**Low row machine, plate-loaded, for commercial gyms**

**Who needs it and why**
- Gyms that already own weight plates want a seated row that pulls from low in front of the user, back and up.
- Each arm works alone, with its own weight. The lower back must not carry the pull.
- Users also row with one arm and need to stay steady.

**Volume and cost**
- 300 machines a year
- Works cost of €1,400 or less

**Must fit**
- Plates with bores of 50.4 to 51 mm, up to 450 mm across
- Six 25 kg plates for each arm, each up to 45 mm thick
- Delivery through an 800 mm doorway, then assembly with hand tools

**Size and mass, empty and at rest**
- At most 1,400 mm long, 1,600 mm wide and 1,900 mm high
- At most 185 kg

**Use**
- Hand travel of at least 500 mm
- The hands move apart by at least 100 mm in total during the pull
- At the start of the pull, plates added to an arm raise its hand force by 0.5 to 0.75 of their weight
- Seat height adjusts over at least 180 mm, in steps of 35 mm or less
- The seat is released with one hand and no more than 60 N
- Storage on the machine for 400 kg of plates, at least half of it in 450 mm plates

**Loads and duty**
- 150 kg of plates on each arm, and a user of 150 kg
- No permanent set at 1.5 times these loads
- About 1,000 pulls a day on each arm, with no greasing by the gym
- Stands without floor anchors, and does not tip on a 5° slope however the plates are hung

**Environment**
- Indoors, with sweat, daily wiping with disinfectant, and plates knocked against the metal

**Design reasoning**

**What the pull asks of the machine**

150 kg on one arm weighs 1,472 N. If the hand feels 0.56 of that, it pulls about 820 N. With the arm's own weight and a margin I take 950 N a hand, so 1,900 N for both. A chest pad takes this reaction and keeps it out of the lower back. The seat carries 1,500 N.

**Getting the hands to travel back and up**

| Choice | Option | At the brief's limits | Result |
|---|---|---|---|
| Motion | Levers pivoted near the floor | the hand path falls once past upright | rejected |
| | Cables and pulleys | cables to inspect and replace at 1,000 pulls a day | rejected |
| | Levers hung from above | hands go about 500 back and 290 up | chosen |
| Lever support | One post, two bearings 100 apart | near bearing carries more than 5 kN | rejected |
| | A post on each side, 388 between faces | outer bearing carries about 1.4 kN | chosen |
| Frame | One weldment | too wide for the door | rejected |
| | Bolted welded units | narrow enough | chosen |
| Tube wall | 4 mm | about 201 kg | rejected |
| | 3 mm | 171 kg | chosen |

The axles lie 1,595 above the floor. The plates hang 541 behind the axle and the middle of the grip is 970 from it. At the start the hand feels 541 × cos 5° / 970 = 0.56 of the plates. A stroke of 35° moves the hand 970 × 0.61 = 592.

Each side frame, with its lever, is turned outward by 10°. The hands therefore spread by 507 × sin 10° = 88 each. Turning the whole frame keeps its tubes in one plane, and only the members across the machine need the angle.

**Carrying plates that hang beside the lever**

Six plates need 270 of horn. The horn is 320 long and a rubber ring with the gap under it takes 24, which leaves 296. It is 48.3 pipe with a 5 wall, so plates have at least 2.1 of play. Full, it bends by 1,472 × 172 = 253 N·m, or 38 MPa.

All horns rise 6° toward their tips. Plates could creep off level ones, which on a 5° floor would even slope down outward. A rise of 6° leaves 1° there, more than the sag under load, which I estimate at half a degree. At full stroke, though, the lever's tilt cuts the loading horns' rise to 5.2°, too little for that floor and the sag together: they need more rise, or collars. Each pipe is sawn at that angle where it meets its flange.

The load's centre is 203 outside the lever's plane. The lever sits inboard between its posts, so this load still falls between the two bearings. A bent stiffener joins the upper tube to the axle 160 further out. Without it the outer bearing's 1,400 N would put 1,400 × 200 / 2,650 = 106 MPa on the 30 mm axle beside the tube at every pull. With it, the 25 mm journal sees 1,400 × 40 / 1,534 = 37 MPa.

Each lever is a triangle of tubes. Below its brace the lower tube bends by 950 × 565 = 537 N·m, or 38 MPa. The handle is a solid 30 mm bar through both walls. At its root it sees 52 MPa in bending and 31 in twist, together 74 MPa.

Gravity returns the lever. A peg on it lands on a rubber bumper on the side frame.

**Standing on the floor in pieces**

The frame has two side frames, two cross ties, two floor members, a top beam and a centre frame. The centre frame stands on the floor members and carries the chest pad, the seat and a short grip for the free hand. Sloped treads take the feet.

The main tubes are 75 × 50 × 3. About 18 m at 5.5 kg/m is 99 kg, and a 4 mm wall would add some 30 kg. The front floor member reaches 62 MPa at its bolt holes.

An M12 bolt at 50 N·m pulls about 21 kN, too much for a bare 3 mm wall. Every such bolt that crosses a tube runs through a welded crush tube: 21,000 / 122 mm² = 172 MPa. Slots in the joint plates take up 3 of welding error either way.

Six storage horns take 80 kg each. The middle one on each side is 428 and 429 from its neighbours. Their rise brings the plates closer, to 427 both ways, so between 450 plates it takes plates of up to 400. Set 3 lower, its plates would touch those below.

No gym can be relied on to spread its plates over both sides. The worst is one lever and that side's storage full, with thin plates out at the tips, and the other side empty. The centre of mass then lies about 31 outside the rail's middle and 950 up, and a 5° slope moves its load out to 31 + 950 × tan 5° = 114. Feet 68 wide and centred under the rail would reach 34, and the machine would tip at about 3° even with the plates spread along their horns. So the foot plates reach 144 outward, which holds to about 6.8°. On the 5° slope the front one carries 3.8 kN at 89 from the rail's flank. That is 338 N·m, or 180 MPa in 10 plate; 8 plate would see 280.

**A seat that locks by itself**

A friction clamp would depend on how hard the user tightens it. I use a sprung pin in a post with eight holes, 30 apart, giving 210 of travel. Seven holes would meet the brief; the eighth adds a setting.

A rocker draws the pin 8.6, which leaves it 2.1 clear of the post. The pin carries the sitter in its welded guide, and the rocker carries none of that load. A dog-point screw in a slot stops the post at both ends. At the lowest setting the dog carries the sitter, at about 110 MPa.

**Making 300 a year**

The cost aim decides for straight sawn tube over formed tube, and for bought flange bearings over machined hubs. Moulds are kept for small pieces and the pads' foam.

| Pieces | Material | Process |
|---|---|---|
| Frame and lever tubes | S235 | saw with mitres, drill in a jig, MIG weld, powder coat |
| Joint plates, caps, lugs | S235 | laser cut, weld |
| Crush tubes, pin guide, bosses, steadying grip | S235 | saw, drill and tap where needed, weld |
| Treads | S235 | cut and emboss |
| Stiffener | S235 tube | bend with a 75 radius, face the end, drill |
| Handles; axles and pegs | S355 | bend; turn |
| Horns, seat post | stainless 304 | saw, machine, TIG weld, polish; plates and liners would wear paint |
| Latch pin | C45 | turn, harden, grind |
| Latch spring | spring steel | coil |
| Rocker; seat liners | PA6-GF30; acetal | injection mould |
| Shoes, bumpers, rings; grips | natural rubber; EPDM | compression mould |
| Pads | plywood, foam, PU leather | rout, mould, staple |

Bought parts are four UCFL205 bearing units, the M12 and M8 fasteners, tee nuts, staples, clevis pin and clip, spring pin, and the dog-point screw. The bearings are sealed, and their inserts swivel to take up welding error.

**Putting it together**

1. Bolt the centre frame to the floor members.
2. Add the side frames, ties and top beam.
3. Bolt on the storage horns.
4. Lift each lever with its bearings between the posts, bolt the housings, lock the set screws and bolt on the loading horn.
5. Hook in the liners, drop in the seat post, turn in the stop screw and fit the latch.
6. Screw on the pads.

**Check against the brief**

| Target | Verdict |
|---|---|
| Cost €1,400 | not costed, to be priced before release; served by one main tube size, sawn stock and bought bearings |
| Size | met: about 1,280 × 1,435 × 1,682 |
| Mass 185 kg | met: 171 kg |
| 800 door, hand tools | met: a lever with axle and handle is about 460 across |
| Plate bore; six plates | met: 48.3 horn; 296 for 270 |
| Storage 400 kg, half in 450 plates | met: 480 kg, of which 320 kg can be 450 plates |
| Hand travel 500; spread 100 | met: 592; 176 |
| Starting force 0.5 to 0.75 | met: 0.56 |
| Seat 180, steps 35 | met: 210 in steps of 30 |
| Release 60 N | to be tested: 46 × 33 / 55 = 28 N from the spring, plus friction; estimate under 50 N |
| No set at 1.5 times load | missed on a 5° slope: the foot plates reach 1.5 × 180 = 270 MPa, but S235 yields at 235, so they must be thicker or of S355; the rest to be tested; the handle reaches 111 MPa |
| 1,000 pulls a day, no greasing | to be tested, once the fatigue of the lever's welds is worked out; the handle's root sees 74 MPa at each full pull |
| Sweat, disinfectant, knocks | not shown: paint, plastics and PU leather need wiping and knock tests; the blackened latch pin, cross pin and spring and the axles' bare journals need a rustproof finish |
| No tipping at 5° | met: about 6.8° with one lever and that side's storage full and the other side empty (estimate) |

I accept none of these weak spots:
- A lever with 150 kg let fall from the full stroke would bend its horn for good, and could shed its plates. Each lever needs a damper ahead of its bumper, sized so that neither lever, horn nor frame yields in a fall from the upper stop asked for below, and proved by a drop test from there.
- Only the user's reach ends the stroke, so a lever can be thrown over the top. Each needs a rubber-faced upper stop just past the longest pull. Its place and the blow it must take have to be worked out: close to the axle, where the top beam could carry it, a thrown lever strikes hardest.
- At the top setting 89 of the seat post stays in the sleeve, so the seat rocks by an estimated 3 mm. Nothing damps a seat that is let fall. Both stay open: the buyer has yet to say whether that play will do, and the seat needs a damper, with the blow on the dog worked out.

Several needs are thus still missed: the model that follows has neither the dampers, for levers and seat, nor the upper stops, its foot plates are too weak, its loading horns rise too little, and some steel of its latch and axles can rust. All of these hold up its release, the levers' dampers and stops above all, since each keeps a heavy load from coming down on someone.

design.py (build123d, millimetres) builds the pieces and their assembly, and ends with product, the parts list, where each made piece names the folder of its shop programs. Its other words: bodies: what moves as one, the first standing still; joins: how the copies of a body hold; joints: a tree, each at 0 in the pose drawn; after: joints that move first; holds_by: the pair that keeps a setting, or hand, or load; stops: copies that meet at the end of a range; loops: pins that close a linkage; springs: their two ends; order: each copy with the way it comes from, and how far; show: about six seconds of the product at work; along: threaded on before the wire is fixed; carries: the load of its use; yearly: how many are made in a year; spec: the ratings, loads, sizes and flows of such a product. Part 1 of 2:

FILE: design.py
"""Plate-loaded iso-lateral low row. The user faces -x; the left side is -y."""
from collections import defaultdict, namedtuple
from math import asin, atan, cos, degrees, radians, sin, tan

from build123d import *


# Stock. Box sections: depth in the plane of the frame, width, wall, corner radius
Section = namedtuple("Section", "w h wall r")
DEEP, THIN, WALL, CORNER = 75, 50, 3, 5
MAIN, FLATWISE = Section(DEEP, THIN, WALL, CORNER), Section(THIN, DEEP, WALL, CORNER)
SQUARE, STIFFENER_BOX = Section(THIN, THIN, WALL, CORNER), Section(25, THIN, 2.5, 4)
SLEEVE_BOX, POST_BOX = Section(60, 80, WALL, CORNER), Section(50, 70, WALL, 4)  # precision tube, EN 10305-5, inner seam scarfed
SOCKET_BOX = Section(55, 75, 2, 4)
CAP, PLATE, PLATE_CORNER = 3, 8, 6
BAR, BAR_HOLE, BAR_DOME = 30, 30.25, 14  # handles, pegs and axle body
SLIP = 0.4  # play of a plug in a tube
BOLT_HOLE, PAD_HOLE = 14, 9
BOLT_SLOT = 18  # in the joint plates, so that each joint takes up 3 of welding error either way
CRUSH_TUBE, CRUSH_BORE, CRUSH_HOLE, CRUSH_GROOVE = 18, 13, 18.25, 22  # welded in grooves and ground flush wherever an M12 bolt crosses a tube; all these bolts take 50 Nm
BOSS, BOSS_HEIGHT = 16, 12  # welded on and tapped M8 where a screw goes into one wall of a tube
VENT = 8  # lets the air out of closed tubes in welding

# Side frames: x along the rail from its front end, y up
TRACK, SPLAY = 322, 10  # half the distance between the rails at the front; each turns outward
RAIL_LENGTH, CLEARANCE = 1120, 15
LEAN, BEAM_HEIGHT = 5, 1440
ARM_HEIGHT, ARM_SLOPE, ARM_LENGTH = 1222, -50, 361
KNEE, MIDDLE_SLOPE, LEG_SLOPE = Vector(274, 528), 82, -49
LEG_PLATE, LEG_BOLTS, LEG_PLATE_SHIFT = 202, 168, 16
HEAD_PLATE, HEAD_BOLTS = 160, 120
TIE_PLATE, TIE_BOLTS = (170, 65), 126
UPPER_TIE_AT, LOWER_TIE_AT, LOW_HORN_AT, MIDDLE_HORN_AT = 906, 512, 258, 144  # along upright and middle
FRONT_X, REAR_X, FLOOR_PLATE, FLOOR_PLATE_SHIFT, FLOOR_BOLT = 360, 860, (126, 65), 17, 61
SHOE, SHOE_HEIGHT, SHOE_WALL, SHOE_OVERHANG = (125, 190), 13, 6, 12
SHOE_OUT, FOOT_THICK = 55, 10  # the feet reach outward, against tipping with all plates on one side

# Top beam and pivots: distances outward from the side frame's plane
OUTER_POST_OUT, INNER_POST_OUT, LEVER_OUT = 168, -270, -97.5
POST_BOTTOM, POST_TOP, AXLE_HEIGHT = 1400, 1682, 1595
JOURNAL, JOURNAL_PLAY, JOURNAL_HOLE, AXLE_GAP = 25, 0.02, 25.25, 3
BEARING_BOLTS, BEARING_BASE, BEARING_WIDTH, SET_SCREW_AT = 99, 13, 35.8, 31.5  # flange unit UCFL205; the M12 bolts' play in its 16 mm holes lines it up
SET_SCREW_ANGLES = (-60, 60)

# Levers: x along the upper tube from the axle
LEVER_REST, STROKE = -5, 35  # the user's reach ends the stroke
LEVER_FRONT, LEVER_REAR, LOAD_AT = 38, 621, 541
LOWER_AT, LOWER_SLOPE, LOWER_LENGTH = 498, -110, 813
BRACE_AT, BRACE_SLOPE = 210, -50
PEG_FROM_TIP, PEG_LENGTH, HANDLE_FROM_TIP = 335, 197, 40
HANDLE_IN, HANDLE_BEND, HANDLE_RADIUS, HANDLE_GRIP, HANDLE_RAKE = 158, 110, 70, 164, 12.5  # solid bar, welded through both walls of the lever
GRIP, GRIP_END, GRIP_GAP = 33, 15, 8  # rubber over the bar: outside, length of the closed end, gap to the tube
STIFFENER_OUT, STIFFENER_CORNER, STIFFENER_BEND, STIFFENER_RADIUS = 160, 162, 45, 75
BUMPER_LENGTH, BUMPER_SCREWS, BUMPER_RECESS = 100, 54, 25
BUMPER_CORE, BUMPER_FLOOR = (14, 38), BOSS_HEIGHT + 1  # the washers squeeze the floor until they seat on the bosses
WELD_ROOM = 5  # in rubber pieces round a welded boss or horn

# Horns: 1 1/2 inch pipe, with 2.1 of play in the 50.4 bore of Olympic plates. Between 450 plates, the middle storage horn takes those to 400
HORN, HORN_WALL, DOME, SPIGOT = 48.3, 5, 20, 6
STORAGE_HORN, LOADING_HORN = 262, 320
HORN_RISE = 6  # toward the tip, so that plates stay on, even on a 5 degree floor
HORN_FLANGE, STORAGE_FLANGE_WIDTH, HORN_BOLTS, LOAD_BOLT_ROWS = 132, 60, 99, 42
RING, RING_HEIGHT = 70, 20
RING_LIFT = RING / 2 * tan(radians(HORN_RISE))  # the ring's upper edge rests on the flange
STRETCH = 1.4  # rubber shoes and rings are this much smaller than their seats

# Centre frame: x rearward, y up
COLUMN_SLOPE, COLUMN_LENGTH, CHEST_SLOPE, CHEST_LENGTH, CHEST_PAD_AT = 95, 605, 110, 420, 268
DIAGONAL_SLOPE, GRIP_AT, GRIP_OUT = 60, 687, 140
BASE_PLATE, BASE_BOLTS = 170, 124
STUB_OUT, STUB_HEIGHT, TREAD_SLOPE, TREAD_SHIFT = 124, 120, -45, 27
SLOPED_TREAD, FLAT_TREAD, FLAT_TREAD_OUT = (150, 65), (210, DEEP), 241
TREAD, TREAD_CORNER, RIB, RIB_HEIGHT, RIB_PITCH = 5, 5, (22, 5), 1.2, 30

# Seat: heights along the post from the sleeve's middle
SLEEVE_CENTRE, SEAT_TILT, SLEEVE_LENGTH, WINDOW, WINDOW_AT = Vector(1103, 370), 7.5, 166, 30, 45
SEAT_POST_BOTTOM, SEAT_POST_TOP, SOCKET_HEIGHT = -216, 125, 15  # the socket stays a finger's 25 above sleeve and liners
PIN_AT, SEAT_PITCH, SEAT_HOLES, SEAT_HOLE = 52, 30, 8, 14
SEAT_TRAVEL = (SEAT_HOLES - 1) * SEAT_PITCH  # at either stop a hole is centred on the pin
SLOT, DOG, DOG_LENGTH, STOP_SCREW, STOP_BOSS_LENGTH = 8, 7, 5, 20, 14  # the dog of a DIN 561 M10 screw runs in a slot of the far wall, and bears the sitter at the lowest setting
SEAT_BOSS, SEAT_BOSS_HOLE = 22, 22.25  # pin guide and stop boss, welded in opposite walls of the sleeve
LINER_WIDTH, LINER_BORE, LINER_LEG, LINER_WALL, LINER_PLAY, LINER_DRAFT = 53.7, 50.5, 18, 1.2, 0.1, 0.5
LINER_RIB, LINER_RIB_WIDTH, LINER_RIB_PITCH, LINER_RIBS = 0.5, 8, 39, 5  # the ribs are pared to suit each batch of tube
LIP, LIP_WIDTH, LIP_PLAY, LEAD_IN = 1.3, 44, 0.3, 0.7  # a lip hooks over each end of the sleeve

# Latch: x up the post and z outward, from the rocker's pivot. The rocker only draws the pin; the guide bears its load
PIVOT_AT, PIVOT_OUT, LATCH_SWING = 3, 12, 10
PIVOT, PIVOT_HEAD, PIVOT_GRIP, PIVOT_LENGTH, CLIP_GROOVE = 6, (10, 2), 31.5, 35, 0.75  # clevis pin with a DIN 6799 clip
LUG_RADIUS, LUG_SPACING, LUG_HOLE = 9, 21, 6.5  # the lugs stand inside the rocker's ears, welded on their inner sides
PIN, PIN_PLAY, PIN_IN, PIN_TAIL, PIN_NOSE, GUIDE_LENGTH = 12, 0.1, 23.5, 5, 1.5, 10
CROSS_PIN, CROSS_SLOT, RUNNING = 4, 6, 0.2  # a spring pin through the latch pin's tail lies in slots of the rocker
LATCH_TOP, LATCH_EDGE = [(-69, 33), (0, 24), (61, 7)], 3  # arc of the outer face: tail, crown, nose
PADDLE_WIDTH, NOSE_WIDTH, LATCH_SHOULDER, LATCH_CORNER, NOSE_CORNER = 31, 20, (14, 24), 6, 8
LATCH_BELLY, LATCH_SKIRT = 9, [(-69, 22), (-26, 14)]  # ears and paddle, on the side toward the sleeve
LATCH_WALL, LATCH_RIB, LATCH_DRAFT = 2.5, 1.8, 1
SPRING_AT, SPRING_OUTER, SPRING_WIRE, SPRING_FITTED, SPRING_FREE = -33, 12, 1.3, 34, 44
SPRING_SINK, SPRING_PEG = 1, (8, 4.5)

# Pads: length, width at the front or top, width at the other end, corner radius, thickness
Pad = namedtuple("Pad", "length narrow wide corner thick")
SEAT_PAD, CHEST_PAD, PAD_EDGE = Pad(300, 235, 285, 35, 55), Pad(315, 160, 160, 15, 60), 9
BOARD, SKIN, WRAP, STAPLE_PITCH = 18, 1, 15, 20
STAPLE_CROWN, STAPLE_LEG, STAPLE_WIRE = 8.5, 12, (1.25, 1)
SEAT_PLATE, SEAT_SCREWS = (245, 120), (208, 80)
CHEST_PLATE, CHEST_SCREWS = (260, 126), (200, 100)
T_NUT, T_NUT_FLANGE, T_NUT_RECESS, T_NUT_SEAT = 10, 22, 23, 1.5

# Bought fasteners by thread: hexagon across flats, bolt head, lock nut; washer and clip bore, outside, thickness; socket across flats, head
HEXAGON, WASHER, LARGE_WASHER = {8: (13, 5.3, 0), 10: (13, 7, 0), 12: (18, 7.5, 14.4)}, {8: (8.4, 16, 1.6), 12: (13, 24, 2.5)}, (8.4, 24, 2)
KEY, CLIP = {6: (3, 0), 8: (6, 13)}, (5, 11, 0.7)

X, Y, Z = Vector(1, 0, 0), Vector(0, 1, 0), Vector(0, 0, 1)
UP = (Align.CENTER, Align.CENTER, Align.MIN)
DOWN = (Align.CENTER, Align.CENTER, Align.MAX)
Bore = namedtuple("Bore", "at along d depth tap countersink ream", defaults=(0, 0, False))
Domed = namedtuple("Domed", "d length dome spigot", defaults=(0,))
Tube = namedtuple("Tube", "place length start end section holes bevel", defaults=((), 0))


def polar(length, angle):
    return Vector(length * cos(radians(angle)), length * sin(radians(angle)))


def meet(p, a, q, b):
    """Where the line through p at angle a crosses the line through q at angle b."""
    return p + polar((q - p).cross(polar(1, b)).Z / sin(radians(b - a)), a)


def at(point, angle=0):
    return Pos(point) * Rot(0, 0, angle)


def facing(point, normal, x=X):
    return Plane(point, x_dir=x, z_dir=normal).location


def member(p, slope, length, start=None, end=None, section=MAIN, holes=()):
    """A tube from p; start and end are the slopes of its cuts, square if left out."""
    mitres = [0 if cut is None else (slope - cut) % 180 - 90 for cut in (start, end)]
    return Tube(at(p, slope), length, *mitres, section, holes)


def cross_member(end, section, lean=0):
    """A tube across the machine from its left end, cut to meet both side frames."""
    tilt, taper = radians(lean), tan(radians(SPLAY))
    mitre, bevel = degrees(atan(cos(tilt) * taper)), -degrees(atan(sin(tilt) * taper))
    return Tube(facing(end, (sin(tilt), 0, cos(tilt)), Y), -2 * end.Y, mitre, -mitre, section, (), bevel)


def side_hole(x, d, section=MAIN):
    return Bore(Vector(x, 0, section.h / 2), -Z, d, section.h + 2)


def crush_holes(along, rows=(0,), way=Z, span=THIN):
    return [Bore(Vector(x, y) + way * side * span / 2, -side * way, CRUSH_HOLE, WALL + 2, countersink=CRUSH_GROOVE) for x in along for y in rows for side in (1, -1)]


def edge_hole(x, d, side=1, depth=WALL + 2, section=MAIN):
    return Bore(Vector(x, side * section.w / 2), -side * Y, d, depth)


def pair(middle, spacing):
    return [middle - spacing / 2, middle + spacing / 2]


def grid(length, width):
    return [(x, y) for x in pair(0, length) for y in pair(0, width)]


# The upright planes that the frames lie in; "out" is 1 on the left and -1 on the right
CENTRE = Rot(90, 0, 0)
SIDE = {out: Pos(0, -out * TRACK) * Rot(0, 0, -out * SPLAY) * CENTRE for out in (1, -1)}

RAIL_Y, UPRIGHT_SLOPE = CLEARANCE + DEEP / 2, 90 - LEAN
HEEL = meet(Vector(0, CLEARANCE), UPRIGHT_SLOPE / 2, Vector(0, RAIL_Y), 0)
HEAD = meet(HEEL, UPRIGHT_SLOPE, Vector(0, BEAM_HEIGHT - THIN / 2 - PLATE), 0)
ARM_ROOT = meet(HEEL + polar(DEEP / 2, -LEAN), UPRIGHT_SLOPE, Vector(0, ARM_HEIGHT), 0)
MIDDLE_TOP = meet(KNEE, MIDDLE_SLOPE, ARM_ROOT + polar(DEEP / 2, ARM_SLOPE - 90), ARM_SLOPE)
LEG_FOOT = meet(KNEE, LEG_SLOPE, Vector(0, CLEARANCE + DEEP + PLATE), 0)
LEG_PLATE_X = LEG_FOOT.X - LEG_PLATE_SHIFT
TOP_HORN_AT = UPPER_TIE_AT + TIE_BOLTS / 2 + HORN_BOLTS / 2  # shares a bolt with the upper tie
INSIDE = THIN / 2 + PLATE
FRONT_AT, REAR_AT = [(x - INSIDE * sin(radians(SPLAY))) / cos(radians(SPLAY)) for x in (FRONT_X, REAR_X)]
LEVER = at(Vector(HEAD.X, AXLE_HEIGHT), LEVER_REST)
LOWER_TOP, BRACE_TOP = Vector(LOWER_AT, -DEEP / 2), Vector(BRACE_AT, -DEEP / 2)
BRACE_FOOT = meet(BRACE_TOP, BRACE_SLOPE, LOWER_TOP + polar(DEEP / 2, LOWER_SLOPE - 90), LOWER_SLOPE)
PEG_POINT = LOWER_TOP + polar(LOWER_LENGTH - PEG_FROM_TIP, LOWER_SLOPE)
PEG_ON_ARM = (at(ARM_ROOT, ARM_SLOPE).inverse() * LEVER * Pos(PEG_POINT)).position
BUMPER_HEIGHT = PEG_ON_ARM.Y - BAR / 2 - DEEP / 2
BEAM_EDGE = Vector(DEEP / 2 - CORNER, AXLE_HEIGHT - BEAM_HEIGHT - THIN / 2 + CORNER)
SWING = round(270 - LEVER_REST - degrees(atan(BEAM_EDGE.X / BEAM_EDGE.Y) + asin((DEEP / 2 + CORNER) / BEAM_EDGE.length)), 1)
OUTER_FACE, INNER_FACE = OUTER_POST_OUT - THIN / 2 - LEVER_OUT, INNER_POST_OUT + THIN / 2 - LEVER_OUT
AXLE_LENGTH, INNER_JOURNAL = OUTER_FACE - INNER_FACE - 2 * AXLE_GAP, BEARING_WIDTH - AXLE_GAP
OUTER_JOURNAL = OUTER_FACE - AXLE_GAP - STIFFENER_OUT + STIFFENER_BOX.w / 2
BASE_Y = RAIL_Y + THIN / 2 + PLATE
COLUMN_FOOT, DIAGONAL_FOOT = Vector(REAR_X, BASE_Y), Vector(FRONT_X, BASE_Y)
CRANK, CRANK_CUT = COLUMN_FOOT + polar(COLUMN_LENGTH, COLUMN_SLOPE), (COLUMN_SLOPE + CHEST_SLOPE) / 2 + 90
DIAGONAL_TOP = meet(DIAGONAL_FOOT, DIAGONAL_SLOPE, CRANK + polar(THIN / 2, CHEST_SLOPE + 90), CHEST_SLOPE)
STRUT_ROOT = meet(SLEEVE_CENTRE, SEAT_TILT, COLUMN_FOOT + polar(THIN / 2, COLUMN_SLOPE - 90), COLUMN_SLOPE)
SEAT = CENTRE * at(SLEEVE_CENTRE, 90 + SEAT_TILT)  # x up the post, y forward, z to the left
LATCH = SEAT * Pos(PIVOT_AT, 0, SLEEVE_BOX.h / 2 + PIVOT_OUT)
KNEE_CUT = (MIDDLE_SLOPE + LEG_SLOPE) / 2

RAIL_BOLTS = [FRONT_AT + FLOOR_BOLT - HEEL.X, REAR_AT - FLOOR_BOLT - HEEL.X]
RAIL = member(HEEL, 0, RAIL_LENGTH - CAP - HEEL.X, start=UPRIGHT_SLOPE / 2, holes=[
    *crush_holes(RAIL_BOLTS), *crush_holes(pair(LEG_PLATE_X - HEEL.X, LEG_BOLTS), way=Y, span=DEEP)])
UPRIGHT_BOLTS = [*pair(LOW_HORN_AT, HORN_BOLTS), *pair(LOWER_TIE_AT, TIE_BOLTS), *pair(UPPER_TIE_AT, TIE_BOLTS), TOP_HORN_AT + HORN_BOLTS / 2]
UPRIGHT = member(HEEL, UPRIGHT_SLOPE, (HEAD - HEEL).length, UPRIGHT_SLOPE / 2, 0, holes=crush_holes(UPRIGHT_BOLTS))
STOP_ARM = member(ARM_ROOT, ARM_SLOPE, ARM_LENGTH, UPRIGHT_SLOPE, holes=[edge_hole(x, PAD_HOLE) for x in pair(PEG_ON_ARM.X, BUMPER_SCREWS)])
MIDDLE = member(KNEE, MIDDLE_SLOPE, (MIDDLE_TOP - KNEE).length, KNEE_CUT, ARM_SLOPE, holes=crush_holes(pair(MIDDLE_HORN_AT, HORN_BOLTS)))
LEG = member(KNEE, LEG_SLOPE, (LEG_FOOT - KNEE).length, KNEE_CUT, 0)
UPPER_TIE, LOWER_TIE = [cross_member((SIDE[1] * UPRIGHT.place * Pos(x, 0, -INSIDE)).position, FLATWISE, LEAN) for x in (UPPER_TIE_AT, LOWER_TIE_AT)]
FRONT_MEMBER, REAR_MEMBER = [
    cross_member(end, MAIN)._replace(holes=crush_holes(pair(-end.Y, BASE_BOLTS)))
    for end in [(SIDE[1] * Pos(x, RAIL_Y, -INSIDE)).position for x in (FRONT_AT, REAR_AT)]]
BEAM_OUT = OUTER_POST_OUT - THIN / 2
BEAM = member(Vector(), 0, BEAM_OUT + TRACK / cos(radians(SPLAY)) + HEAD.X * tan(radians(SPLAY)), end=90 - SPLAY,
              holes=[*crush_holes(pair(BEAM_OUT, HEAD_BOLTS)), edge_hole(BEAM_OUT, VENT, -1)._replace(countersink=VENT + 1)])
OUTER_POST, INNER_POST = [
    member(Vector(HEAD.X, y), 90, POST_TOP - CAP - y, holes=crush_holes(pair(AXLE_HEIGHT - y, BEARING_BOLTS)))
    for y in (POST_BOTTOM + CAP, BEAM_HEIGHT + THIN / 2)]
NOSE = LEVER_FRONT - CAP
UPPER_TUBE = member(Vector(-NOSE, 0), 0, NOSE + LEVER_REAR - CAP, holes=[
    side_hole(NOSE, BAR_HOLE), *crush_holes(pair(NOSE + LOAD_AT, HORN_BOLTS), pair(0, LOAD_BOLT_ROWS)),
    edge_hole(NOSE, VENT), *[edge_hole(NOSE + x, VENT, -1) for x in (BRACE_AT, LOWER_AT)]])
LOWER_TUBE = member(LOWER_TOP, LOWER_SLOPE, LOWER_LENGTH - CAP, 0, holes=[side_hole(LOWER_LENGTH - x, BAR_HOLE) for x in (PEG_FROM_TIP, HANDLE_FROM_TIP)])
BRACE = member(BRACE_TOP, BRACE_SLOPE, (BRACE_FOOT - BRACE_TOP).length, 0, LOWER_SLOPE)
COLUMN = member(COLUMN_FOOT, COLUMN_SLOPE, COLUMN_LENGTH, 0, CRANK_CUT, FLATWISE, [edge_hole((STRUT_ROOT - COLUMN_FOOT).dot(polar(1, COLUMN_SLOPE)), VENT, -1, section=FLATWISE)])
CHEST_TUBE = member(CRANK, CHEST_SLOPE, CHEST_LENGTH, CRANK_CUT, section=FLATWISE)
DIAGONAL = member(DIAGONAL_FOOT, DIAGONAL_SLOPE, (DIAGONAL_TOP - DIAGONAL_FOOT).length, 0, CHEST_SLOPE, FLATWISE, [edge_hole(GRIP_AT, BAR_HOLE, section=FLATWISE)])
STRUT = member(STRUT_ROOT, SEAT_TILT, (SLEEVE_CENTRE - STRUT_ROOT).length - SLEEVE_BOX.w / 2, COLUMN_SLOPE, section=FLATWISE)
STUB = member(Vector(FRONT_X, RAIL_Y + THIN / 2), 90, STUB_HEIGHT, end=TREAD_SLOPE, section=SQUARE, holes=[edge_hole(20, VENT, section=SQUARE)])
SLEEVE_MIDDLE, SLEEVE_FACE = SLEEVE_LENGTH / 2, SLEEVE_BOX.h / 2
SLEEVE = member(Vector(-SLEEVE_MIDDLE, 0), 0, SLEEVE_LENGTH, section=SLEEVE_BOX, holes=[
    edge_hole(SLEEVE_MIDDLE + WINDOW_AT, WINDOW, -1, section=SLEEVE_BOX),
    side_hole(SLEEVE_MIDDLE + PIN_AT, SEAT_BOSS_HOLE, section=SLEEVE_BOX),
    Bore(Vector(SLEEVE_MIDDLE + PIVOT_AT + SPRING_AT, 0, SLEEVE_FACE), -Z, SPRING_OUTER - 2, WALL + 2, countersink=SPRING_OUTER + 2 * SPRING_SINK)])  # spring seat
TOP_HOLE = PIN_AT - SEAT_POST_BOTTOM
SEAT_POST = member(Vector(SEAT_POST_BOTTOM, 0), 0, SEAT_POST_TOP - SEAT_POST_BOTTOM, section=POST_BOX, holes=[
    Bore(Vector(TOP_HOLE - i * SEAT_PITCH, 0, POST_BOX.h / 2), -Z, SEAT_HOLE, WALL + 2) for i in range(SEAT_HOLES)])
SLOT_ENDS = pair(TOP_HOLE - SEAT_TRAVEL / 2, SEAT_TRAVEL + DOG - SLOT)
PIN_ARM, GUIDE_TOP, SPRING_TOP = PIN_AT - PIVOT_AT, GUIDE_LENGTH - WALL - PIVOT_OUT, SPRING_FITTED - SPRING_SINK - PIVOT_OUT
PIN_STROKE, SEAT_SETTLE = PIN_ARM * tan(radians(LATCH_SWING)), (SEAT_HOLE - PIN + PIN_PLAY) / 2
SOCKET = member(Vector(SEAT_POST_TOP - SOCKET_HEIGHT, 0), 0, SOCKET_HEIGHT, section=SOCKET_BOX)
STIFFENER_TANGENT = STIFFENER_RADIUS * tan(radians(STIFFENER_BEND / 2))

STIFFENER_STRAIGHT = NOSE + STIFFENER_CORNER - STIFFENER_TANGENT
STIFFENER_SLANT = (STIFFENER_OUT - THIN / 2) / sin(radians(STIFFENER_BEND)) - STIFFENER_TANGENT
STIFFENER_HOLES = [edge_hole(NOSE, JOURNAL_HOLE, -1, STIFFENER_BOX.w + 2, STIFFENER_BOX)]
STOP_PEG, HORN_TIP = Domed(BAR, PEG_LENGTH, BAR_DOME), Domed(HORN, DOME + 2, DOME, HORN - 2 * HORN_WALL - SLIP)
STEADYING_BAR, SHORT_GRIP = GRIP_OUT - GRIP_END + THIN - WALL, Domed(GRIP, GRIP_OUT - GRIP_GAP, BAR_DOME)
GUIDE_HOLES = [Bore(Z * GUIDE_LENGTH, -Z, PIN, GUIDE_LENGTH + 2, ream=True)]
STOP_BOSS_HOLES = [Bore(Z * STOP_BOSS_LENGTH, -Z, 8.5, STOP_BOSS_LENGTH + 4, tap=10)]
PIN_HOLES = [Bore(Y * PIN / 2, -Y, CROSS_PIN, PIN + 2)]
BOSS_HOLES = [Bore(Z * BOSS_HEIGHT, -Z, 6.8, BOSS_HEIGHT + 3, tap=8)]

# ---- shapes that several pieces share

def box_section(section):
    with BuildSketch() as wall:
        RectangleRounded(section.w, section.h, section.r)
        RectangleRounded(section.w - 2 * section.wall, section.h - 2 * section.wall, section.r - section.wall, mode=Mode.SUBTRACT)
    return wall.sketch


def drill(holes):
    for hole in holes:
        radius = (hole.tap or hole.d) / 2
        with Locations(Plane(hole.at, z_dir=hole.along)):
            Cylinder(radius, hole.depth, align=UP, mode=Mode.SUBTRACT)
            if hole.countersink:
                Cone(hole.countersink / 2, radius, hole.countersink / 2 - radius, align=UP, mode=Mode.SUBTRACT)
        with Locations(Plane(hole.at + hole.along * hole.depth, z_dir=hole.along)):
            Cone(radius, 0, 0.6 * radius, align=UP, mode=Mode.SUBTRACT)


def sawn(tube):
    with BuildPart() as part:
        with BuildSketch(Plane.YZ.offset(-DEEP)):
            add(box_section(tube.section))
        extrude(amount=tube.length + 2 * DEEP)
        slope = tan(radians(tube.bevel))
        split(bisect_by=Plane((0, 0, 0), z_dir=(1, -tan(radians(tube.start)), -slope)))
        split(bisect_by=Plane((tube.length, 0, 0), z_dir=(-1, tan(radians(tube.end)), -slope)))
        drill(tube.holes)
    return part.part


def plate(size, thick, holes=(), d=BOLT_HOLE, corner=PLATE_CORNER, vent=False, slot=None):
    """With slot, the holes are slots that lie at that angle."""
    with BuildPart() as part:
        with BuildSketch():
            RectangleRounded(*size, corner)
            if holes:
                with Locations(*holes):
                    if slot is None:
                        Circle(d / 2, mode=Mode.SUBTRACT)
                    else:
                        SlotOverall(BOLT_SLOT, d, rotation=slot, mode=Mode.SUBTRACT)
            if vent:
                Circle(VENT / 2, mode=Mode.SUBTRACT)
        extrude(amount=thick)
    return part.part


def in_line(spacing):
    return [(x, 0) for x in pair(0, spacing)]


def ribs(size):
    """Places of a tread's raised bars, each crosswise to its neighbours."""
    count = size[0] // RIB_PITCH
    return [((i - (count - 1) / 2) * RIB_PITCH, y, 45 if (i + j) % 2 else -45) for i in range(count) for j, y in enumerate(pair(0, RIB_PITCH))]


def tread(size):
    with BuildPart() as part:
        add(plate(size, TREAD, corner=TREAD_CORNER))
        for height, mode in ((TREAD, Mode.ADD), (0, Mode.SUBTRACT)):
            with BuildSketch(Plane.XY.offset(height)):
                with Locations(*[at((x, y, 0), angle) for x, y, angle in ribs(size)]):
                    SlotOverall(RIB[0] + 2 * RIB_HEIGHT, RIB[1] + 2 * RIB_HEIGHT)
            extrude(amount=RIB_HEIGHT, taper=45, mode=mode)
    return part.part


def pipe(d, wall, length):
    with BuildPart() as part:
        Cylinder(d / 2, length, align=UP)
        Cylinder(d / 2 - wall, length, align=UP, mode=Mode.SUBTRACT)
    return part.part


def horn_pipe(length):
    """A horn's pipe, its foot cut to rise from the flange toward x."""
    with BuildPart() as part:
        add(Pos(0, 0, -HORN) * pipe(HORN, HORN_WALL, length + HORN))
        split(bisect_by=Plane((0, 0, 0), z_dir=(-sin(radians(HORN_RISE)), 0, cos(radians(HORN_RISE)))))
    return part.part


def rod(d, length, holes=()):
    with BuildPart() as part:
        Cylinder(d / 2, length, align=UP)
        drill(holes)
    return part.part


def domed(d, length, dome, spigot):
    """A round piece that ends in a dome; a spigot of that diameter hangs below it."""
    with BuildPart() as part:
        Cylinder(d / 2, length, align=UP)
        fillet(part.edges().sort_by(Axis.Z)[-1], dome)
        if spigot:
            Cylinder(spigot / 2, SPIGOT, align=DOWN)
    return part.part


def pad_outline(pad, inset=0):
    with BuildSketch() as outline:
        Polygon((-pad.length / 2, -pad.narrow / 2), (pad.length / 2, -pad.wide / 2), (pad.length / 2, pad.wide / 2), (-pad.length / 2, pad.narrow / 2), align=None)
        if inset:
            offset(amount=-inset, kind=Kind.INTERSECTION)
        fillet(outline.vertices(), max(pad.corner - inset, 5))
    return outline.sketch


def pad_block(pad, inset, bottom):
    with BuildPart() as part:
        with BuildSketch(Plane.XY.offset(bottom)):
            add(pad_outline(pad, inset))
        extrude(amount=pad.thick - SKIN - inset - bottom)
        fillet(part.edges().group_by(Axis.Z)[-1], PAD_EDGE - inset)
    return part.part


def board(pad, screws):
    with BuildPart() as part:
        extrude(pad_outline(pad, SKIN), BOARD)
        with Locations(Plane.XY.offset(BOARD)), Locations(*grid(*screws)):
            CounterBoreHole(T_NUT / 2, T_NUT_RECESS / 2, T_NUT_SEAT)
    return part.part


def cover(pad):
    with BuildPart() as part:
        add(pad_block(pad, 0, -SKIN))
        fillet(part.edges().group_by(Axis.Z)[0], SKIN)
        add(pad_block(pad, SKIN, 0), mode=Mode.SUBTRACT)
        extrude(pad_outline(pad, WRAP + SKIN), -SKIN, mode=Mode.SUBTRACT)
    return part.part


# ---- frame

def make_rail(): return sawn(RAIL)
def make_upright(): return sawn(UPRIGHT)
def make_stop_arm(): return sawn(STOP_ARM)
def make_middle_brace(): return sawn(MIDDLE)
def make_leg(): return sawn(LEG)
def make_upper_tie(): return sawn(UPPER_TIE)
def make_lower_tie(): return sawn(LOWER_TIE)
def make_front_member(): return sawn(FRONT_MEMBER)
def make_rear_member(): return sawn(REAR_MEMBER)
def make_beam_half(): return sawn(BEAM)
def make_outer_post(): return sawn(OUTER_POST)
def make_inner_post(): return sawn(INNER_POST)
def make_column(): return sawn(COLUMN)
def make_chest_tube(): return sawn(CHEST_TUBE)
def make_diagonal(): return sawn(DIAGONAL)
def make_seat_strut(): return sawn(STRUT)
def make_sleeve(): return sawn(SLEEVE)
def make_tread_stub(): return sawn(STUB)
def make_crush_tube(): return pipe(CRUSH_TUBE, (CRUSH_TUBE - CRUSH_BORE) / 2, THIN)
def make_long_crush_tube(): return pipe(CRUSH_TUBE, (CRUSH_TUBE - CRUSH_BORE) / 2, DEEP)
def make_tube_cap(): return plate((DEEP, THIN), CAP, corner=CORNER)
def make_leg_plate(): return plate((LEG_PLATE, THIN), PLATE, in_line(LEG_BOLTS), vent=True, slot=0)
def make_head_plate(): return plate((HEAD_PLATE, DEEP), PLATE, in_line(HEAD_BOLTS), vent=True, slot=0)
def make_tie_plate(): return plate(TIE_PLATE, PLATE, in_line(TIE_BOLTS), vent=True, slot=90)
def make_member_plate(): return plate(FLOOR_PLATE, PLATE, [(FLOOR_BOLT - FLOOR_PLATE_SHIFT, 0)], slot=0)
def make_base_plate(): return plate((BASE_PLATE, DEEP), PLATE, in_line(BASE_BOLTS), vent=True, slot=90)
def make_foot_plate(): return plate([size - 2 * SHOE_WALL for size in SHOE], FOOT_THICK)
def make_chest_plate(): return plate(CHEST_PLATE, PLATE, grid(*CHEST_SCREWS), PAD_HOLE)
def make_sloped_tread(): return tread(SLOPED_TREAD)
def make_flat_tread(): return tread(FLAT_TREAD)
def make_steadying_grip(): return rod(BAR, STEADYING_BAR)
def make_screw_boss(): return rod(BOSS, BOSS_HEIGHT, BOSS_HOLES)


def make_short_grip():
    with BuildPart() as part:
        add(domed(*SHORT_GRIP))
        Cylinder(BAR / 2, SHORT_GRIP.length - GRIP_END, align=UP, mode=Mode.SUBTRACT)
    return part.part


def make_shoe():
    with BuildPart() as part:
        with BuildSketch():
            RectangleRounded(*SHOE, PLATE_CORNER + SHOE_WALL)
        extrude(amount=SHOE_HEIGHT)
        fillet(part.edges().group_by(Axis.Z)[-1], SHOE_WALL - 1)
        with BuildSketch(Plane.XY.offset(CLEARANCE - FOOT_THICK)):
            RectangleRounded(*[size - 2 * SHOE_WALL - STRETCH for size in SHOE], PLATE_CORNER)
        extrude(amount=FOOT_THICK, mode=Mode.SUBTRACT)
    return part.part


def make_bumper():
    with BuildPart() as part:
        with BuildSketch():
            SlotOverall(BUMPER_LENGTH, THIN)
        extrude(amount=BUMPER_HEIGHT)
        fillet(part.edges().group_by(Axis.Z)[-1], 3)
        with Locations(Plane.XY.offset(BUMPER_HEIGHT)), Locations(*in_line(BUMPER_SCREWS)):
            CounterBoreHole((BOSS + SLIP) / 2, BUMPER_RECESS / 2, BUMPER_HEIGHT - BUMPER_FLOOR)
        chamfer([hole.edge() for hole in part.faces().sort_by(Axis.Z)[0].inner_wires()], WELD_ROOM)
        Cylinder(BUMPER_CORE[0] / 2, BUMPER_CORE[1], align=UP, mode=Mode.SUBTRACT)
    return part.part


# ---- levers and horns

def make_upper_tube(): return sawn(UPPER_TUBE)
def make_lower_tube(): return sawn(LOWER_TUBE)
def make_lever_brace(): return sawn(BRACE)
def make_stiffener_cap(): return plate(STIFFENER_BOX[:2], CAP, corner=STIFFENER_BOX.r)
def make_stop_peg(): return domed(*STOP_PEG)
def make_storage_flange(): return plate((HORN_FLANGE, STORAGE_FLANGE_WIDTH), PLATE, in_line(HORN_BOLTS), vent=True)
def make_loading_flange(): return plate((HORN_FLANGE, DEEP), PLATE, grid(HORN_BOLTS, LOAD_BOLT_ROWS), vent=True)
def make_storage_horn(): return horn_pipe(STORAGE_HORN)
def make_loading_horn(): return horn_pipe(LOADING_HORN)
def make_horn_tip(): return domed(*HORN_TIP)


def make_horn_ring():
    with BuildPart() as part:
        add(pipe(RING, (RING - HORN + STRETCH) / 2, RING_HEIGHT))
        fillet(part.edges().group_by(Axis.Z)[-1].sort_by(SortBy.RADIUS)[-1], 4)
        chamfer(part.edges().group_by(Axis.Z)[0].sort_by(SortBy.RADIUS)[0], WELD_ROOM)
    return part.part


def make_axle():
    with BuildPart() as part:
        Cylinder((JOURNAL - JOURNAL_PLAY) / 2, AXLE_LENGTH, align=UP)  # 25 mm bore of the UC205 inserts
        chamfer(part.edges().filter_by(GeomType.CIRCLE), 1)
        with Locations((0, 0, INNER_JOURNAL)):
            Cylinder(BAR / 2, AXLE_LENGTH - INNER_JOURNAL - OUTER_JOURNAL, align=UP)
    return part.part


def make_stiffener():
    with BuildPart() as part:
        with BuildLine():
            straight = Line((0, 0), (STIFFENER_STRAIGHT, 0))
            bend = JernArc(straight @ 1, X, STIFFENER_RADIUS, STIFFENER_BEND)
            PolarLine(bend @ 1, STIFFENER_SLANT + STIFFENER_BOX.w, STIFFENER_BEND)
        with BuildSketch(Plane.YZ):
            add(box_section(STIFFENER_BOX))
        sweep()
        split(bisect_by=Plane((0, STIFFENER_OUT - THIN / 2, 0), z_dir=-Y))
        drill(STIFFENER_HOLES)
    return part.part


def bent_rod(d, start=0, beyond=0):
    """A round section along the handle's line, from start to beyond its end."""
    with BuildPart() as part:
        with BuildLine():
            straight = Line((start, 0), (HANDLE_IN, 0))
            bend = JernArc(straight @ 1, X, HANDLE_RADIUS, HANDLE_BEND)
            PolarLine(bend @ 1, HANDLE_GRIP + beyond, HANDLE_BEND)
        with BuildSketch(Plane.YZ.offset(start)):
            Circle(d / 2)
        sweep()
    return part.part


def make_handle(): return bent_rod(BAR)


def handle_grip_outside():
    with BuildPart() as part:
        add(bent_rod(GRIP, THIN + GRIP_GAP, GRIP_END))
        fillet(part.edges().sort_by(Axis.Y)[-1], BAR_DOME)
    return part.part


def make_handle_grip():
    with BuildPart() as part:
        add(handle_grip_outside())
        add(make_handle(), mode=Mode.SUBTRACT)
    return part.part


# ---- seat, latch and pads

def make_seat_socket(): return sawn(SOCKET)
def make_seat_plate(): return plate(SEAT_PLATE, PLATE, grid(*SEAT_SCREWS), PAD_HOLE)
def make_pin_guide(): return rod(SEAT_BOSS, GUIDE_LENGTH, GUIDE_HOLES)
def make_stop_boss(): return rod(SEAT_BOSS, STOP_BOSS_LENGTH, STOP_BOSS_HOLES)
def make_latch_spring(): return pipe(SPRING_OUTER, SPRING_WIRE, SPRING_FITTED)
def make_seat_board(): return board(SEAT_PAD, SEAT_SCREWS)
def make_chest_board(): return board(CHEST_PAD, CHEST_SCREWS)
def make_seat_foam(): return pad_block(SEAT_PAD, SKIN, BOARD)
def make_chest_foam(): return pad_block(CHEST_PAD, SKIN, BOARD)
def make_seat_cover(): return cover(SEAT_PAD)
def make_chest_cover(): return cover(CHEST_PAD)


def make_seat_post():
    with BuildPart() as part:
        add(sawn(SEAT_POST))
        with BuildSketch(Plane.XY.offset(-POST_BOX.h / 2)):
            SlotArc(Edge.make_line((SLOT_ENDS[0], 0), (SLOT_ENDS[1], 0)), SLOT)
        extrude(amount=WALL, mode=Mode.SUBTRACT)
    return part.part


def channel(length, width, depth, corner):
    with BuildPart() as part:
        with BuildSketch():
            Rectangle(length, width)
        extrude(amount=depth, taper=LINER_DRAFT)
        fillet(part.edges().group_by(Axis.Z)[-1].filter_by(Axis.X), corner)
    return part.part


def liner_outside():
    between, back = SLEEVE_LENGTH + 2 * LIP_PLAY, LINER_LEG - LINER_RIB
    with BuildPart() as part:
        add(channel(between + 2 * LIP + SLIP, LINER_WIDTH - 2 * LINER_RIB, back, 2 * LINER_WALL))
        with GridLocations(LINER_RIB_PITCH, 0, LINER_RIBS, 1):
            add(channel(LINER_RIB_WIDTH, LINER_WIDTH, LINER_LEG, 2 * LINER_WALL + LINER_RIB))
        with BuildSketch(Plane.XY.offset(back)), Locations(*in_line(between + LIP)):
            Rectangle(LIP, LIP_WIDTH)
        extrude(amount=LINER_RIB + WALL, taper=LINER_DRAFT)
    return part.part


def make_liner():
    """One of two channels round the post, which hang in the sleeve by their lips."""
    depth = LINER_LEG - LINER_RIB - LINER_WALL
    with BuildPart() as part:
        add(liner_outside())
        add(channel(2 * SLEEVE_LENGTH, LINER_BORE, depth, LINER_WALL), mode=Mode.SUBTRACT)
        mouths = [edge for edge in part.edges(Select.LAST) if abs(edge.center().X) > SLEEVE_MIDDLE and edge.center().Z > 0 and abs(edge.center().Y) < LINER_BORE / 2]
        chamfer(mouths, LEAD_IN)
        with Locations((PIN_AT, 0)):
            Hole(SEAT_HOLE / 2)
    return part.part

def latch_body(inset=0):
    """The rocker before its underside is shaped; with inset, the hollow in it."""
    (tail, _), _, (nose, _) = LATCH_TOP
    with BuildPart() as part:
        with BuildSketch(Plane.XY.offset(-LATCH_BELLY)) as plan:
            half = [(tail, PADDLE_WIDTH / 2), (LATCH_SHOULDER[0], PADDLE_WIDTH / 2), (LATCH_SHOULDER[1], NOSE_WIDTH / 2), (nose, NOSE_WIDTH / 2)]
            Polygon(*[(x, -y) for x, y in half], *reversed(half), align=None)
            fillet(plan.vertices().group_by(Axis.X)[-1], NOSE_CORNER)
            fillet(plan.vertices().filter_by_position(Axis.X, tail - 1, LATCH_SHOULDER[1] + 1), LATCH_CORNER)
            if inset:
                offset(amount=-inset)
        extrude(amount=THIN, taper=LATCH_DRAFT)
        with BuildSketch(Plane.XZ):
            with BuildLine():
                top = ThreePointArc(*[(x, z - inset) for x, z in LATCH_TOP])
                Polyline(top @ 1, (nose, THIN), (tail, THIN), top @ 0)
            make_face()
        extrude(amount=PADDLE_WIDTH, both=True, mode=Mode.SUBTRACT)
        fillet(part.faces().sort_by(Axis.Z)[-1].edges(), LATCH_EDGE - inset)
    return part.part

def under_latch():
    """What lies between rocker and sleeve: shut, the nose lands on the guide; open, the ears' heels land on the sleeve."""
    heel = (PIVOT_OUT - LATCH_BELLY * cos(radians(LATCH_SWING))) / sin(radians(LATCH_SWING))
    with BuildPart() as part:
        with BuildSketch(Plane.XZ):
            Polygon((-SLEEVE_LENGTH, -THIN), (SLEEVE_LENGTH, -THIN), (SLEEVE_LENGTH, GUIDE_TOP), (LATCH_SHOULDER[0], GUIDE_TOP), (LUG_RADIUS / 2, -LATCH_BELLY),
                    (-heel, -LATCH_BELLY), *reversed(LATCH_SKIRT), (-SLEEVE_LENGTH, LATCH_SKIRT[0][1]), align=None)
        extrude(amount=SLEEVE_LENGTH, both=True)
    return part.part


def latch_holes():
    with BuildSketch(Plane.XZ) as holes:
        Circle((PIVOT + RUNNING) / 2)
        with Locations((PIN_ARM, 0)):
            SlotOverall(CROSS_SLOT, CROSS_PIN + RUNNING)
    return holes.sketch


def latch_hollow():
    with BuildPart() as part:
        add(latch_body(LATCH_WALL))
        for width, height, taper in ((SPRING_OUTER + 1, SPRING_FITTED, -0.5), (SPRING_PEG[0], -SPRING_PEG[1], 0.5)):  # crossed ribs seat and centre the spring
            with BuildSketch(Plane.XY.offset(SPRING_TOP)), Locations((SPRING_AT, 0)):
                Rectangle(width, LATCH_RIB)
                Rectangle(LATCH_RIB, width)
            extrude(amount=height, taper=taper, mode=Mode.SUBTRACT)
    return part.part


def make_latch_lever():
    with BuildPart() as part:
        add(latch_body())
        add([latch_hollow(), under_latch()], mode=Mode.SUBTRACT)
        extrude(latch_holes(), PADDLE_WIDTH, both=True, mode=Mode.SUBTRACT)
    return part.part


def make_latch_lug():
    with BuildPart() as part:
        with BuildSketch():
            Circle(LUG_RADIUS)
            Rectangle(2 * LUG_RADIUS, PIVOT_OUT, align=(Align.CENTER, Align.MAX))
            Circle(LUG_HOLE / 2, mode=Mode.SUBTRACT)
        extrude(amount=CAP)
    return part.part


def make_latch_pin():
    with BuildPart() as part:
        with Locations((0, 0, -PIN_TAIL)):
            Cylinder((PIN - PIN_PLAY) / 2, PIN_TAIL + PIN_IN, align=UP)
        chamfer(part.edges().sort_by(Axis.Z)[-1], PIN_NOSE)
        drill(PIN_HOLES)
    return part.part


# ---- bought parts

def make_bolt(d, length):
    flats, head, _ = HEXAGON[d]
    with BuildPart() as part:
        with BuildSketch():
            RegularPolygon(flats / 2, 6, major_radius=False)
        extrude(amount=head)
        Cylinder(d / 2, length, align=DOWN)
    return part.part


def make_stop_screw():
    with BuildPart() as part:
        add(make_bolt(10, STOP_SCREW - DOG_LENGTH))
        Cylinder(DOG / 2, STOP_SCREW, align=DOWN)
    return part.part


def make_pivot_pin():
    with BuildPart() as part:
        Cylinder(PIVOT_HEAD[0] / 2, PIVOT_HEAD[1], align=UP)
        Cylinder(PIVOT / 2, PIVOT_LENGTH, align=DOWN)
        with Locations((0, 0, -PIVOT_GRIP - CLIP_GROOVE)):
            add(make_washer(*CLIP[:2], CLIP_GROOVE), mode=Mode.SUBTRACT)
    return part.part


def make_clip():
    with BuildPart() as part:
        add(make_washer(*CLIP))
        Box(CLIP[1], 0.8 * CLIP[0], CLIP[2], align=(Align.MIN, Align.CENTER, Align.MIN), mode=Mode.SUBTRACT)
    return part.part


def make_lock_nut(d):
    flats, _, height = HEXAGON[d]
    with BuildPart() as part:
        with BuildSketch():
            RegularPolygon(flats / 2, 6, major_radius=False)
        extrude(amount=0.75 * height)
        Cylinder(0.47 * flats, height, align=UP)
        Hole(d / 2)
    return part.part


def make_washer(bore, outside, thick):
    return pipe(outside, (outside - bore) / 2, thick)


def make_socket_screw(d, length):
    flats, head = KEY[d]
    with BuildPart() as part:
        Cylinder(d / 2, length, align=DOWN)
        if head:
            Cylinder(head / 2, d, align=UP)
        with BuildSketch(part.faces().sort_by(Axis.Z)[-1]):
            RegularPolygon(flats / 2, 6, major_radius=False)
        extrude(amount=-0.7 * flats, mode=Mode.SUBTRACT)
    return part.part


def make_t_nut():
    with BuildPart() as part:
        Cylinder(T_NUT_FLANGE / 2, T_NUT_SEAT, align=DOWN)
        Cylinder(T_NUT / 2, 12, align=DOWN)
        Hole(4)
    return part.part


def make_staple():
    with BuildPart() as part:
        Box(STAPLE_CROWN, *STAPLE_WIRE, align=UP)
        with Locations(*in_line(STAPLE_CROWN - STAPLE_WIRE[1])):
            Box(STAPLE_WIRE[1], STAPLE_WIRE[0], STAPLE_LEG, align=DOWN)
    return part.part


def make_bearing_housing():
    with BuildPart() as part:
        with BuildSketch():
            Circle(34)
            with Locations(*in_line(BEARING_BOLTS)):
                Circle(15.5)
            make_hull()
            with Locations(*in_line(BEARING_BOLTS)):
                Circle(8, mode=Mode.SUBTRACT)
        extrude(amount=BEARING_BASE)
        Cylinder(31, 27, align=UP)
        fillet(part.edges().sort_by(Axis.Z)[-1], 4)
        Hole(17.05)
    return part.part


def make_bearing_ring():
    with BuildPart() as part:
        with Locations((0, 0, BEARING_WIDTH)):
            Cylinder(17, 34, align=DOWN)
        Hole(JOURNAL / 2)
        drill([Bore(polar(17, angle) + Z * SET_SCREW_AT, -polar(1, angle), 6, 6) for angle in SET_SCREW_ANGLES])
    return part.part


# ---- where each copy sits, what it is joined to, and the order in which it goes in

PLACES, JOINS, ORDER, MOVING = defaultdict(list), [], [], defaultdict(list)
FLIP = Rot(180, 0, 0)


def direction(place, way=Z):
    return (place * Pos(way)).position - place.position


def put(steps, name, places, *onto, way=Z, travel=100, then=None, how="weld", body=None):
    """Adds copies in one step. Their way out is along their own direction way, then aside. Returns the last one's name."""
    names = []
    for place in places if isinstance(places, list) else [places]:
        PLACES[name].append(place)
        names.append(f"{name}-{len(PLACES[name])}")
        JOINS.extend([names[-1], other, how] for other in onto)
    out = direction(place, way)
    steps.append({"put": names, "path": [out * travel, then]} if then else {"put": names, "from": out, "travel": travel})
    if body:
        MOVING[body] += names
    return names[-1]


def group(name):
    ORDER.append({"group": name, "steps": []})
    return ORDER[-1]["steps"]


def mount(steps, name, way, travel):
    steps.append({"put": ["@" + name], "from": way, "travel": travel})


def bolt_up(steps, seats, grip, length, then=None, body=None):
    """M12 bolts with a washer at each end and a lock nut; a seat's z points out of the work."""
    backs, lift = [seat * Pos(0, 0, -grip) * FLIP for seat in seats], Pos(0, 0, WASHER[12][2])
    tail = length - grip - WASHER[12][2]
    put(steps, "Washer M12", seats, travel=10, body=body)
    put(steps, f"Bolt M12x{length}", [seat * lift for seat in seats], travel=length + 2, body=body)
    put(steps, "Washer M12", backs, travel=tail + 3, then=then, body=body)
    put(steps, "Lock nut M12", [back * lift for back in backs], travel=tail, then=then, body=body)


def screw_in(seats, body=None):
    put(ORDER, "Washer M8", seats, travel=10, body=body)
    put(ORDER, "Screw M8x25", [seat * Pos(0, 0, WASHER[8][2]) for seat in seats], travel=27, body=body)


def bushed(steps, name, place, tube, *onto, way=Z, body=None):
    """A box tube, and the crush tubes in its bolt holes."""
    host = put(steps, name, place * tube.place, *onto, way=way, body=body)
    for bush, along in (("Crush tube", -Z), ("Long crush tube", -Y)):
        seats = [place * tube.place * facing(hole.at, along) for hole in tube.holes if hole.d == CRUSH_HOLE and hole.along == along]
        if seats:
            put(steps, bush, seats, host, way=-Z, travel=80, body=body)
    return host


def cap(steps, place, tube, onto, end=1, body=None):
    across = Y if tube.section.w == DEEP else Z
    return put(steps, "Tube cap", place * tube.place * facing((tube.length * (end > 0), 0, 0), X * end, across), onto, travel=20, body=body)


def side_frame(out, name):
    steps, side = group(name), SIDE[out]
    rail = bushed(steps, "Rail", side, RAIL)
    upright = bushed(steps, "Upright", side, UPRIGHT, rail)
    arm = put(steps, "Stop arm", side * STOP_ARM.place, upright)
    pad = side * STOP_ARM.place * facing((PEG_ON_ARM.X, DEEP / 2, 0), Y)
    bosses = [pad * Pos(x, 0) for x in pair(0, BUMPER_SCREWS)]
    put(steps, "Screw boss", bosses, arm)
    cap(steps, side, RAIL, rail)
    cap(steps, side, STOP_ARM, arm)
    middle = bushed(steps, "Middle brace", side, MIDDLE, arm)
    leg = put(steps, "Leg", side * LEG.place, middle)
    put(steps, "Leg plate", side * facing((LEG_PLATE_X, CLEARANCE + DEEP, 0), Y), leg, way=Y)
    put(steps, "Head plate", side * facing(HEAD, Y, Z), upright)
    feet = [side * facing((x, 0, out * SHOE_OUT), Y) for x in (SHOE[0] / 2 - 2 * SHOE_OVERHANG, RAIL_LENGTH + SHOE_OVERHANG - SHOE[0] / 2)]
    plates = [put(steps, "Foot plate", foot * Pos(0, 0, CLEARANCE - FOOT_THICK), rail, way=-Z) for foot in feet]
    for foot, foot_plate in zip(feet, plates):
        put(steps, "Shoe", foot, foot_plate, way=-Z, how="press")
    bolt_up(steps, [side * facing((x, CLEARANCE, 0), -Y) for x in pair(LEG_PLATE_X, LEG_BOLTS)], DEEP + PLATE, 110, direction(side) * 100)
    put(steps, "Bumper", pad)
    put(steps, "Large washer M8", [boss * Pos(0, 0, BOSS_HEIGHT) for boss in bosses])
    put(steps, "Screw M8x12", [boss * Pos(0, 0, BOSS_HEIGHT + LARGE_WASHER[2]) for boss in bosses])


def cross_tie(name, tube, along):
    steps = group(name.lower())
    tie = put(steps, name, tube.place)
    for out in SIDE:
        put(steps, "Tie plate", SIDE[out] * UPRIGHT.place * facing((along, 0, -out * INSIDE), out * Z), tie)


def floor_member(name, tube, along, bolt_side):
    steps = group(name.lower())
    floor = bushed(steps, name, Pos(), tube)
    for out in SIDE:
        put(steps, "Member plate", SIDE[out] * facing((along + bolt_side * FLOOR_PLATE_SHIFT, RAIL_Y, -out * INSIDE), out * Z, X * bolt_side), floor)
    return steps, floor


def floor_members():
    steps, front = floor_member("Front member", FRONT_MEMBER, FRONT_AT, 1)
    for out in SIDE:
        place = CENTRE * Pos(0, 0, out * STUB_OUT)
        stub = put(steps, "Tread stub", place * STUB.place, front, way=X)
        put(steps, "Sloped tread", place * at(STUB.place.position + Y * STUB_HEIGHT, TREAD_SLOPE) * facing(X * TREAD_SHIFT, Y), stub)
    steps, rear = floor_member("Rear member", REAR_MEMBER, REAR_AT, -1)
    put(steps, "Flat tread", [Pos(REAR_X, out * FLAT_TREAD_OUT, RAIL_Y + THIN / 2) * Rot(0, 0, 90) for out in SIDE], rear)


def top_beam():
    steps, halves = group("top beam"), []
    for out, side in SIDE.items():
        half = bushed(steps, "Beam half", side * facing((HEAD.X, BEAM_HEIGHT, out * BEAM_OUT), -out * Y, -out * Z), BEAM, *halves)
        halves.append(half)
        outer, inner = side * Pos(0, 0, out * OUTER_POST_OUT), side * Pos(0, 0, out * INNER_POST_OUT)
        post = bushed(steps, "Outer post", outer, OUTER_POST, half, way=Y)
        cap(steps, outer, OUTER_POST, post)
        cap(steps, outer, OUTER_POST, post, -1)
        post = bushed(steps, "Inner post", inner, INNER_POST, half, way=X)
        cap(steps, inner, INNER_POST, post)


CHEST = CENTRE * CHEST_TUBE.place * facing((CHEST_PAD_AT, -THIN / 2, 0), -Y, -X)
SEAT_TOP = SEAT * facing(X * SEAT_POST_TOP, X, -Y)
GUIDE, STOP_BOSS = [SEAT * facing((PIN_AT, 0, side * (SLEEVE_FACE - WALL)), side * Z) for side in (1, -1)]


def centre_frame():
    steps = group("centre frame")
    column = put(steps, "Column", CENTRE * COLUMN.place)
    chest = put(steps, "Chest tube", CENTRE * CHEST_TUBE.place, column)
    cap(steps, CENTRE, CHEST_TUBE, chest)
    diagonal = put(steps, "Diagonal", CENTRE * DIAGONAL.place, chest)
    root = CENTRE * DIAGONAL.place * facing((GRIP_AT, WALL - THIN / 2, 0), Y)
    bar = put(steps, "Steadying grip", root, diagonal)
    for x, tube in ((FRONT_X, diagonal), (REAR_X, column)):
        put(steps, "Base plate", Pos(x, 0, BASE_Y - PLATE) * Rot(0, 0, 90), tube, way=-Z)
    put(steps, "Chest plate", CHEST, chest)
    sleeve = put(steps, "Sleeve", SEAT * SLEEVE.place, put(steps, "Seat strut", CENTRE * STRUT.place, column))
    put(steps, "Pin guide", GUIDE, sleeve)
    put(steps, "Stop boss", STOP_BOSS, sleeve)
    put(steps, "Latch lug", [LATCH * facing(Y * (y + CAP / 2), -Y) for y in pair(0, LUG_SPACING)], sleeve, way=Y)
    put(steps, "Short grip", root * Pos(0, 0, THIN - WALL + GRIP_GAP), bar, travel=GRIP_OUT, how="glue")


def horn(name, kind, place, body=None, upward=0):
    """The horn rises toward its tip; upward is the angle of the way up, in the flange's plane."""
    steps = group(name)
    flange = put(steps, f"{kind} flange", place, body=body)
    root = place * Pos(0, 0, PLATE) * Rot(0, 0, upward) * Rot(0, HORN_RISE, 0)
    tube = put(steps, f"{kind} horn", root, flange, body=body)
    length = LOADING_HORN if body else STORAGE_HORN
    put(steps, "Horn tip", root * Pos(0, 0, length), tube, body=body)
    put(steps, "Horn ring", root * Pos(0, 0, RING_LIFT), tube, travel=length + 50, how="press", body=body)
    mount(ORDER, name, direction(place), 100)
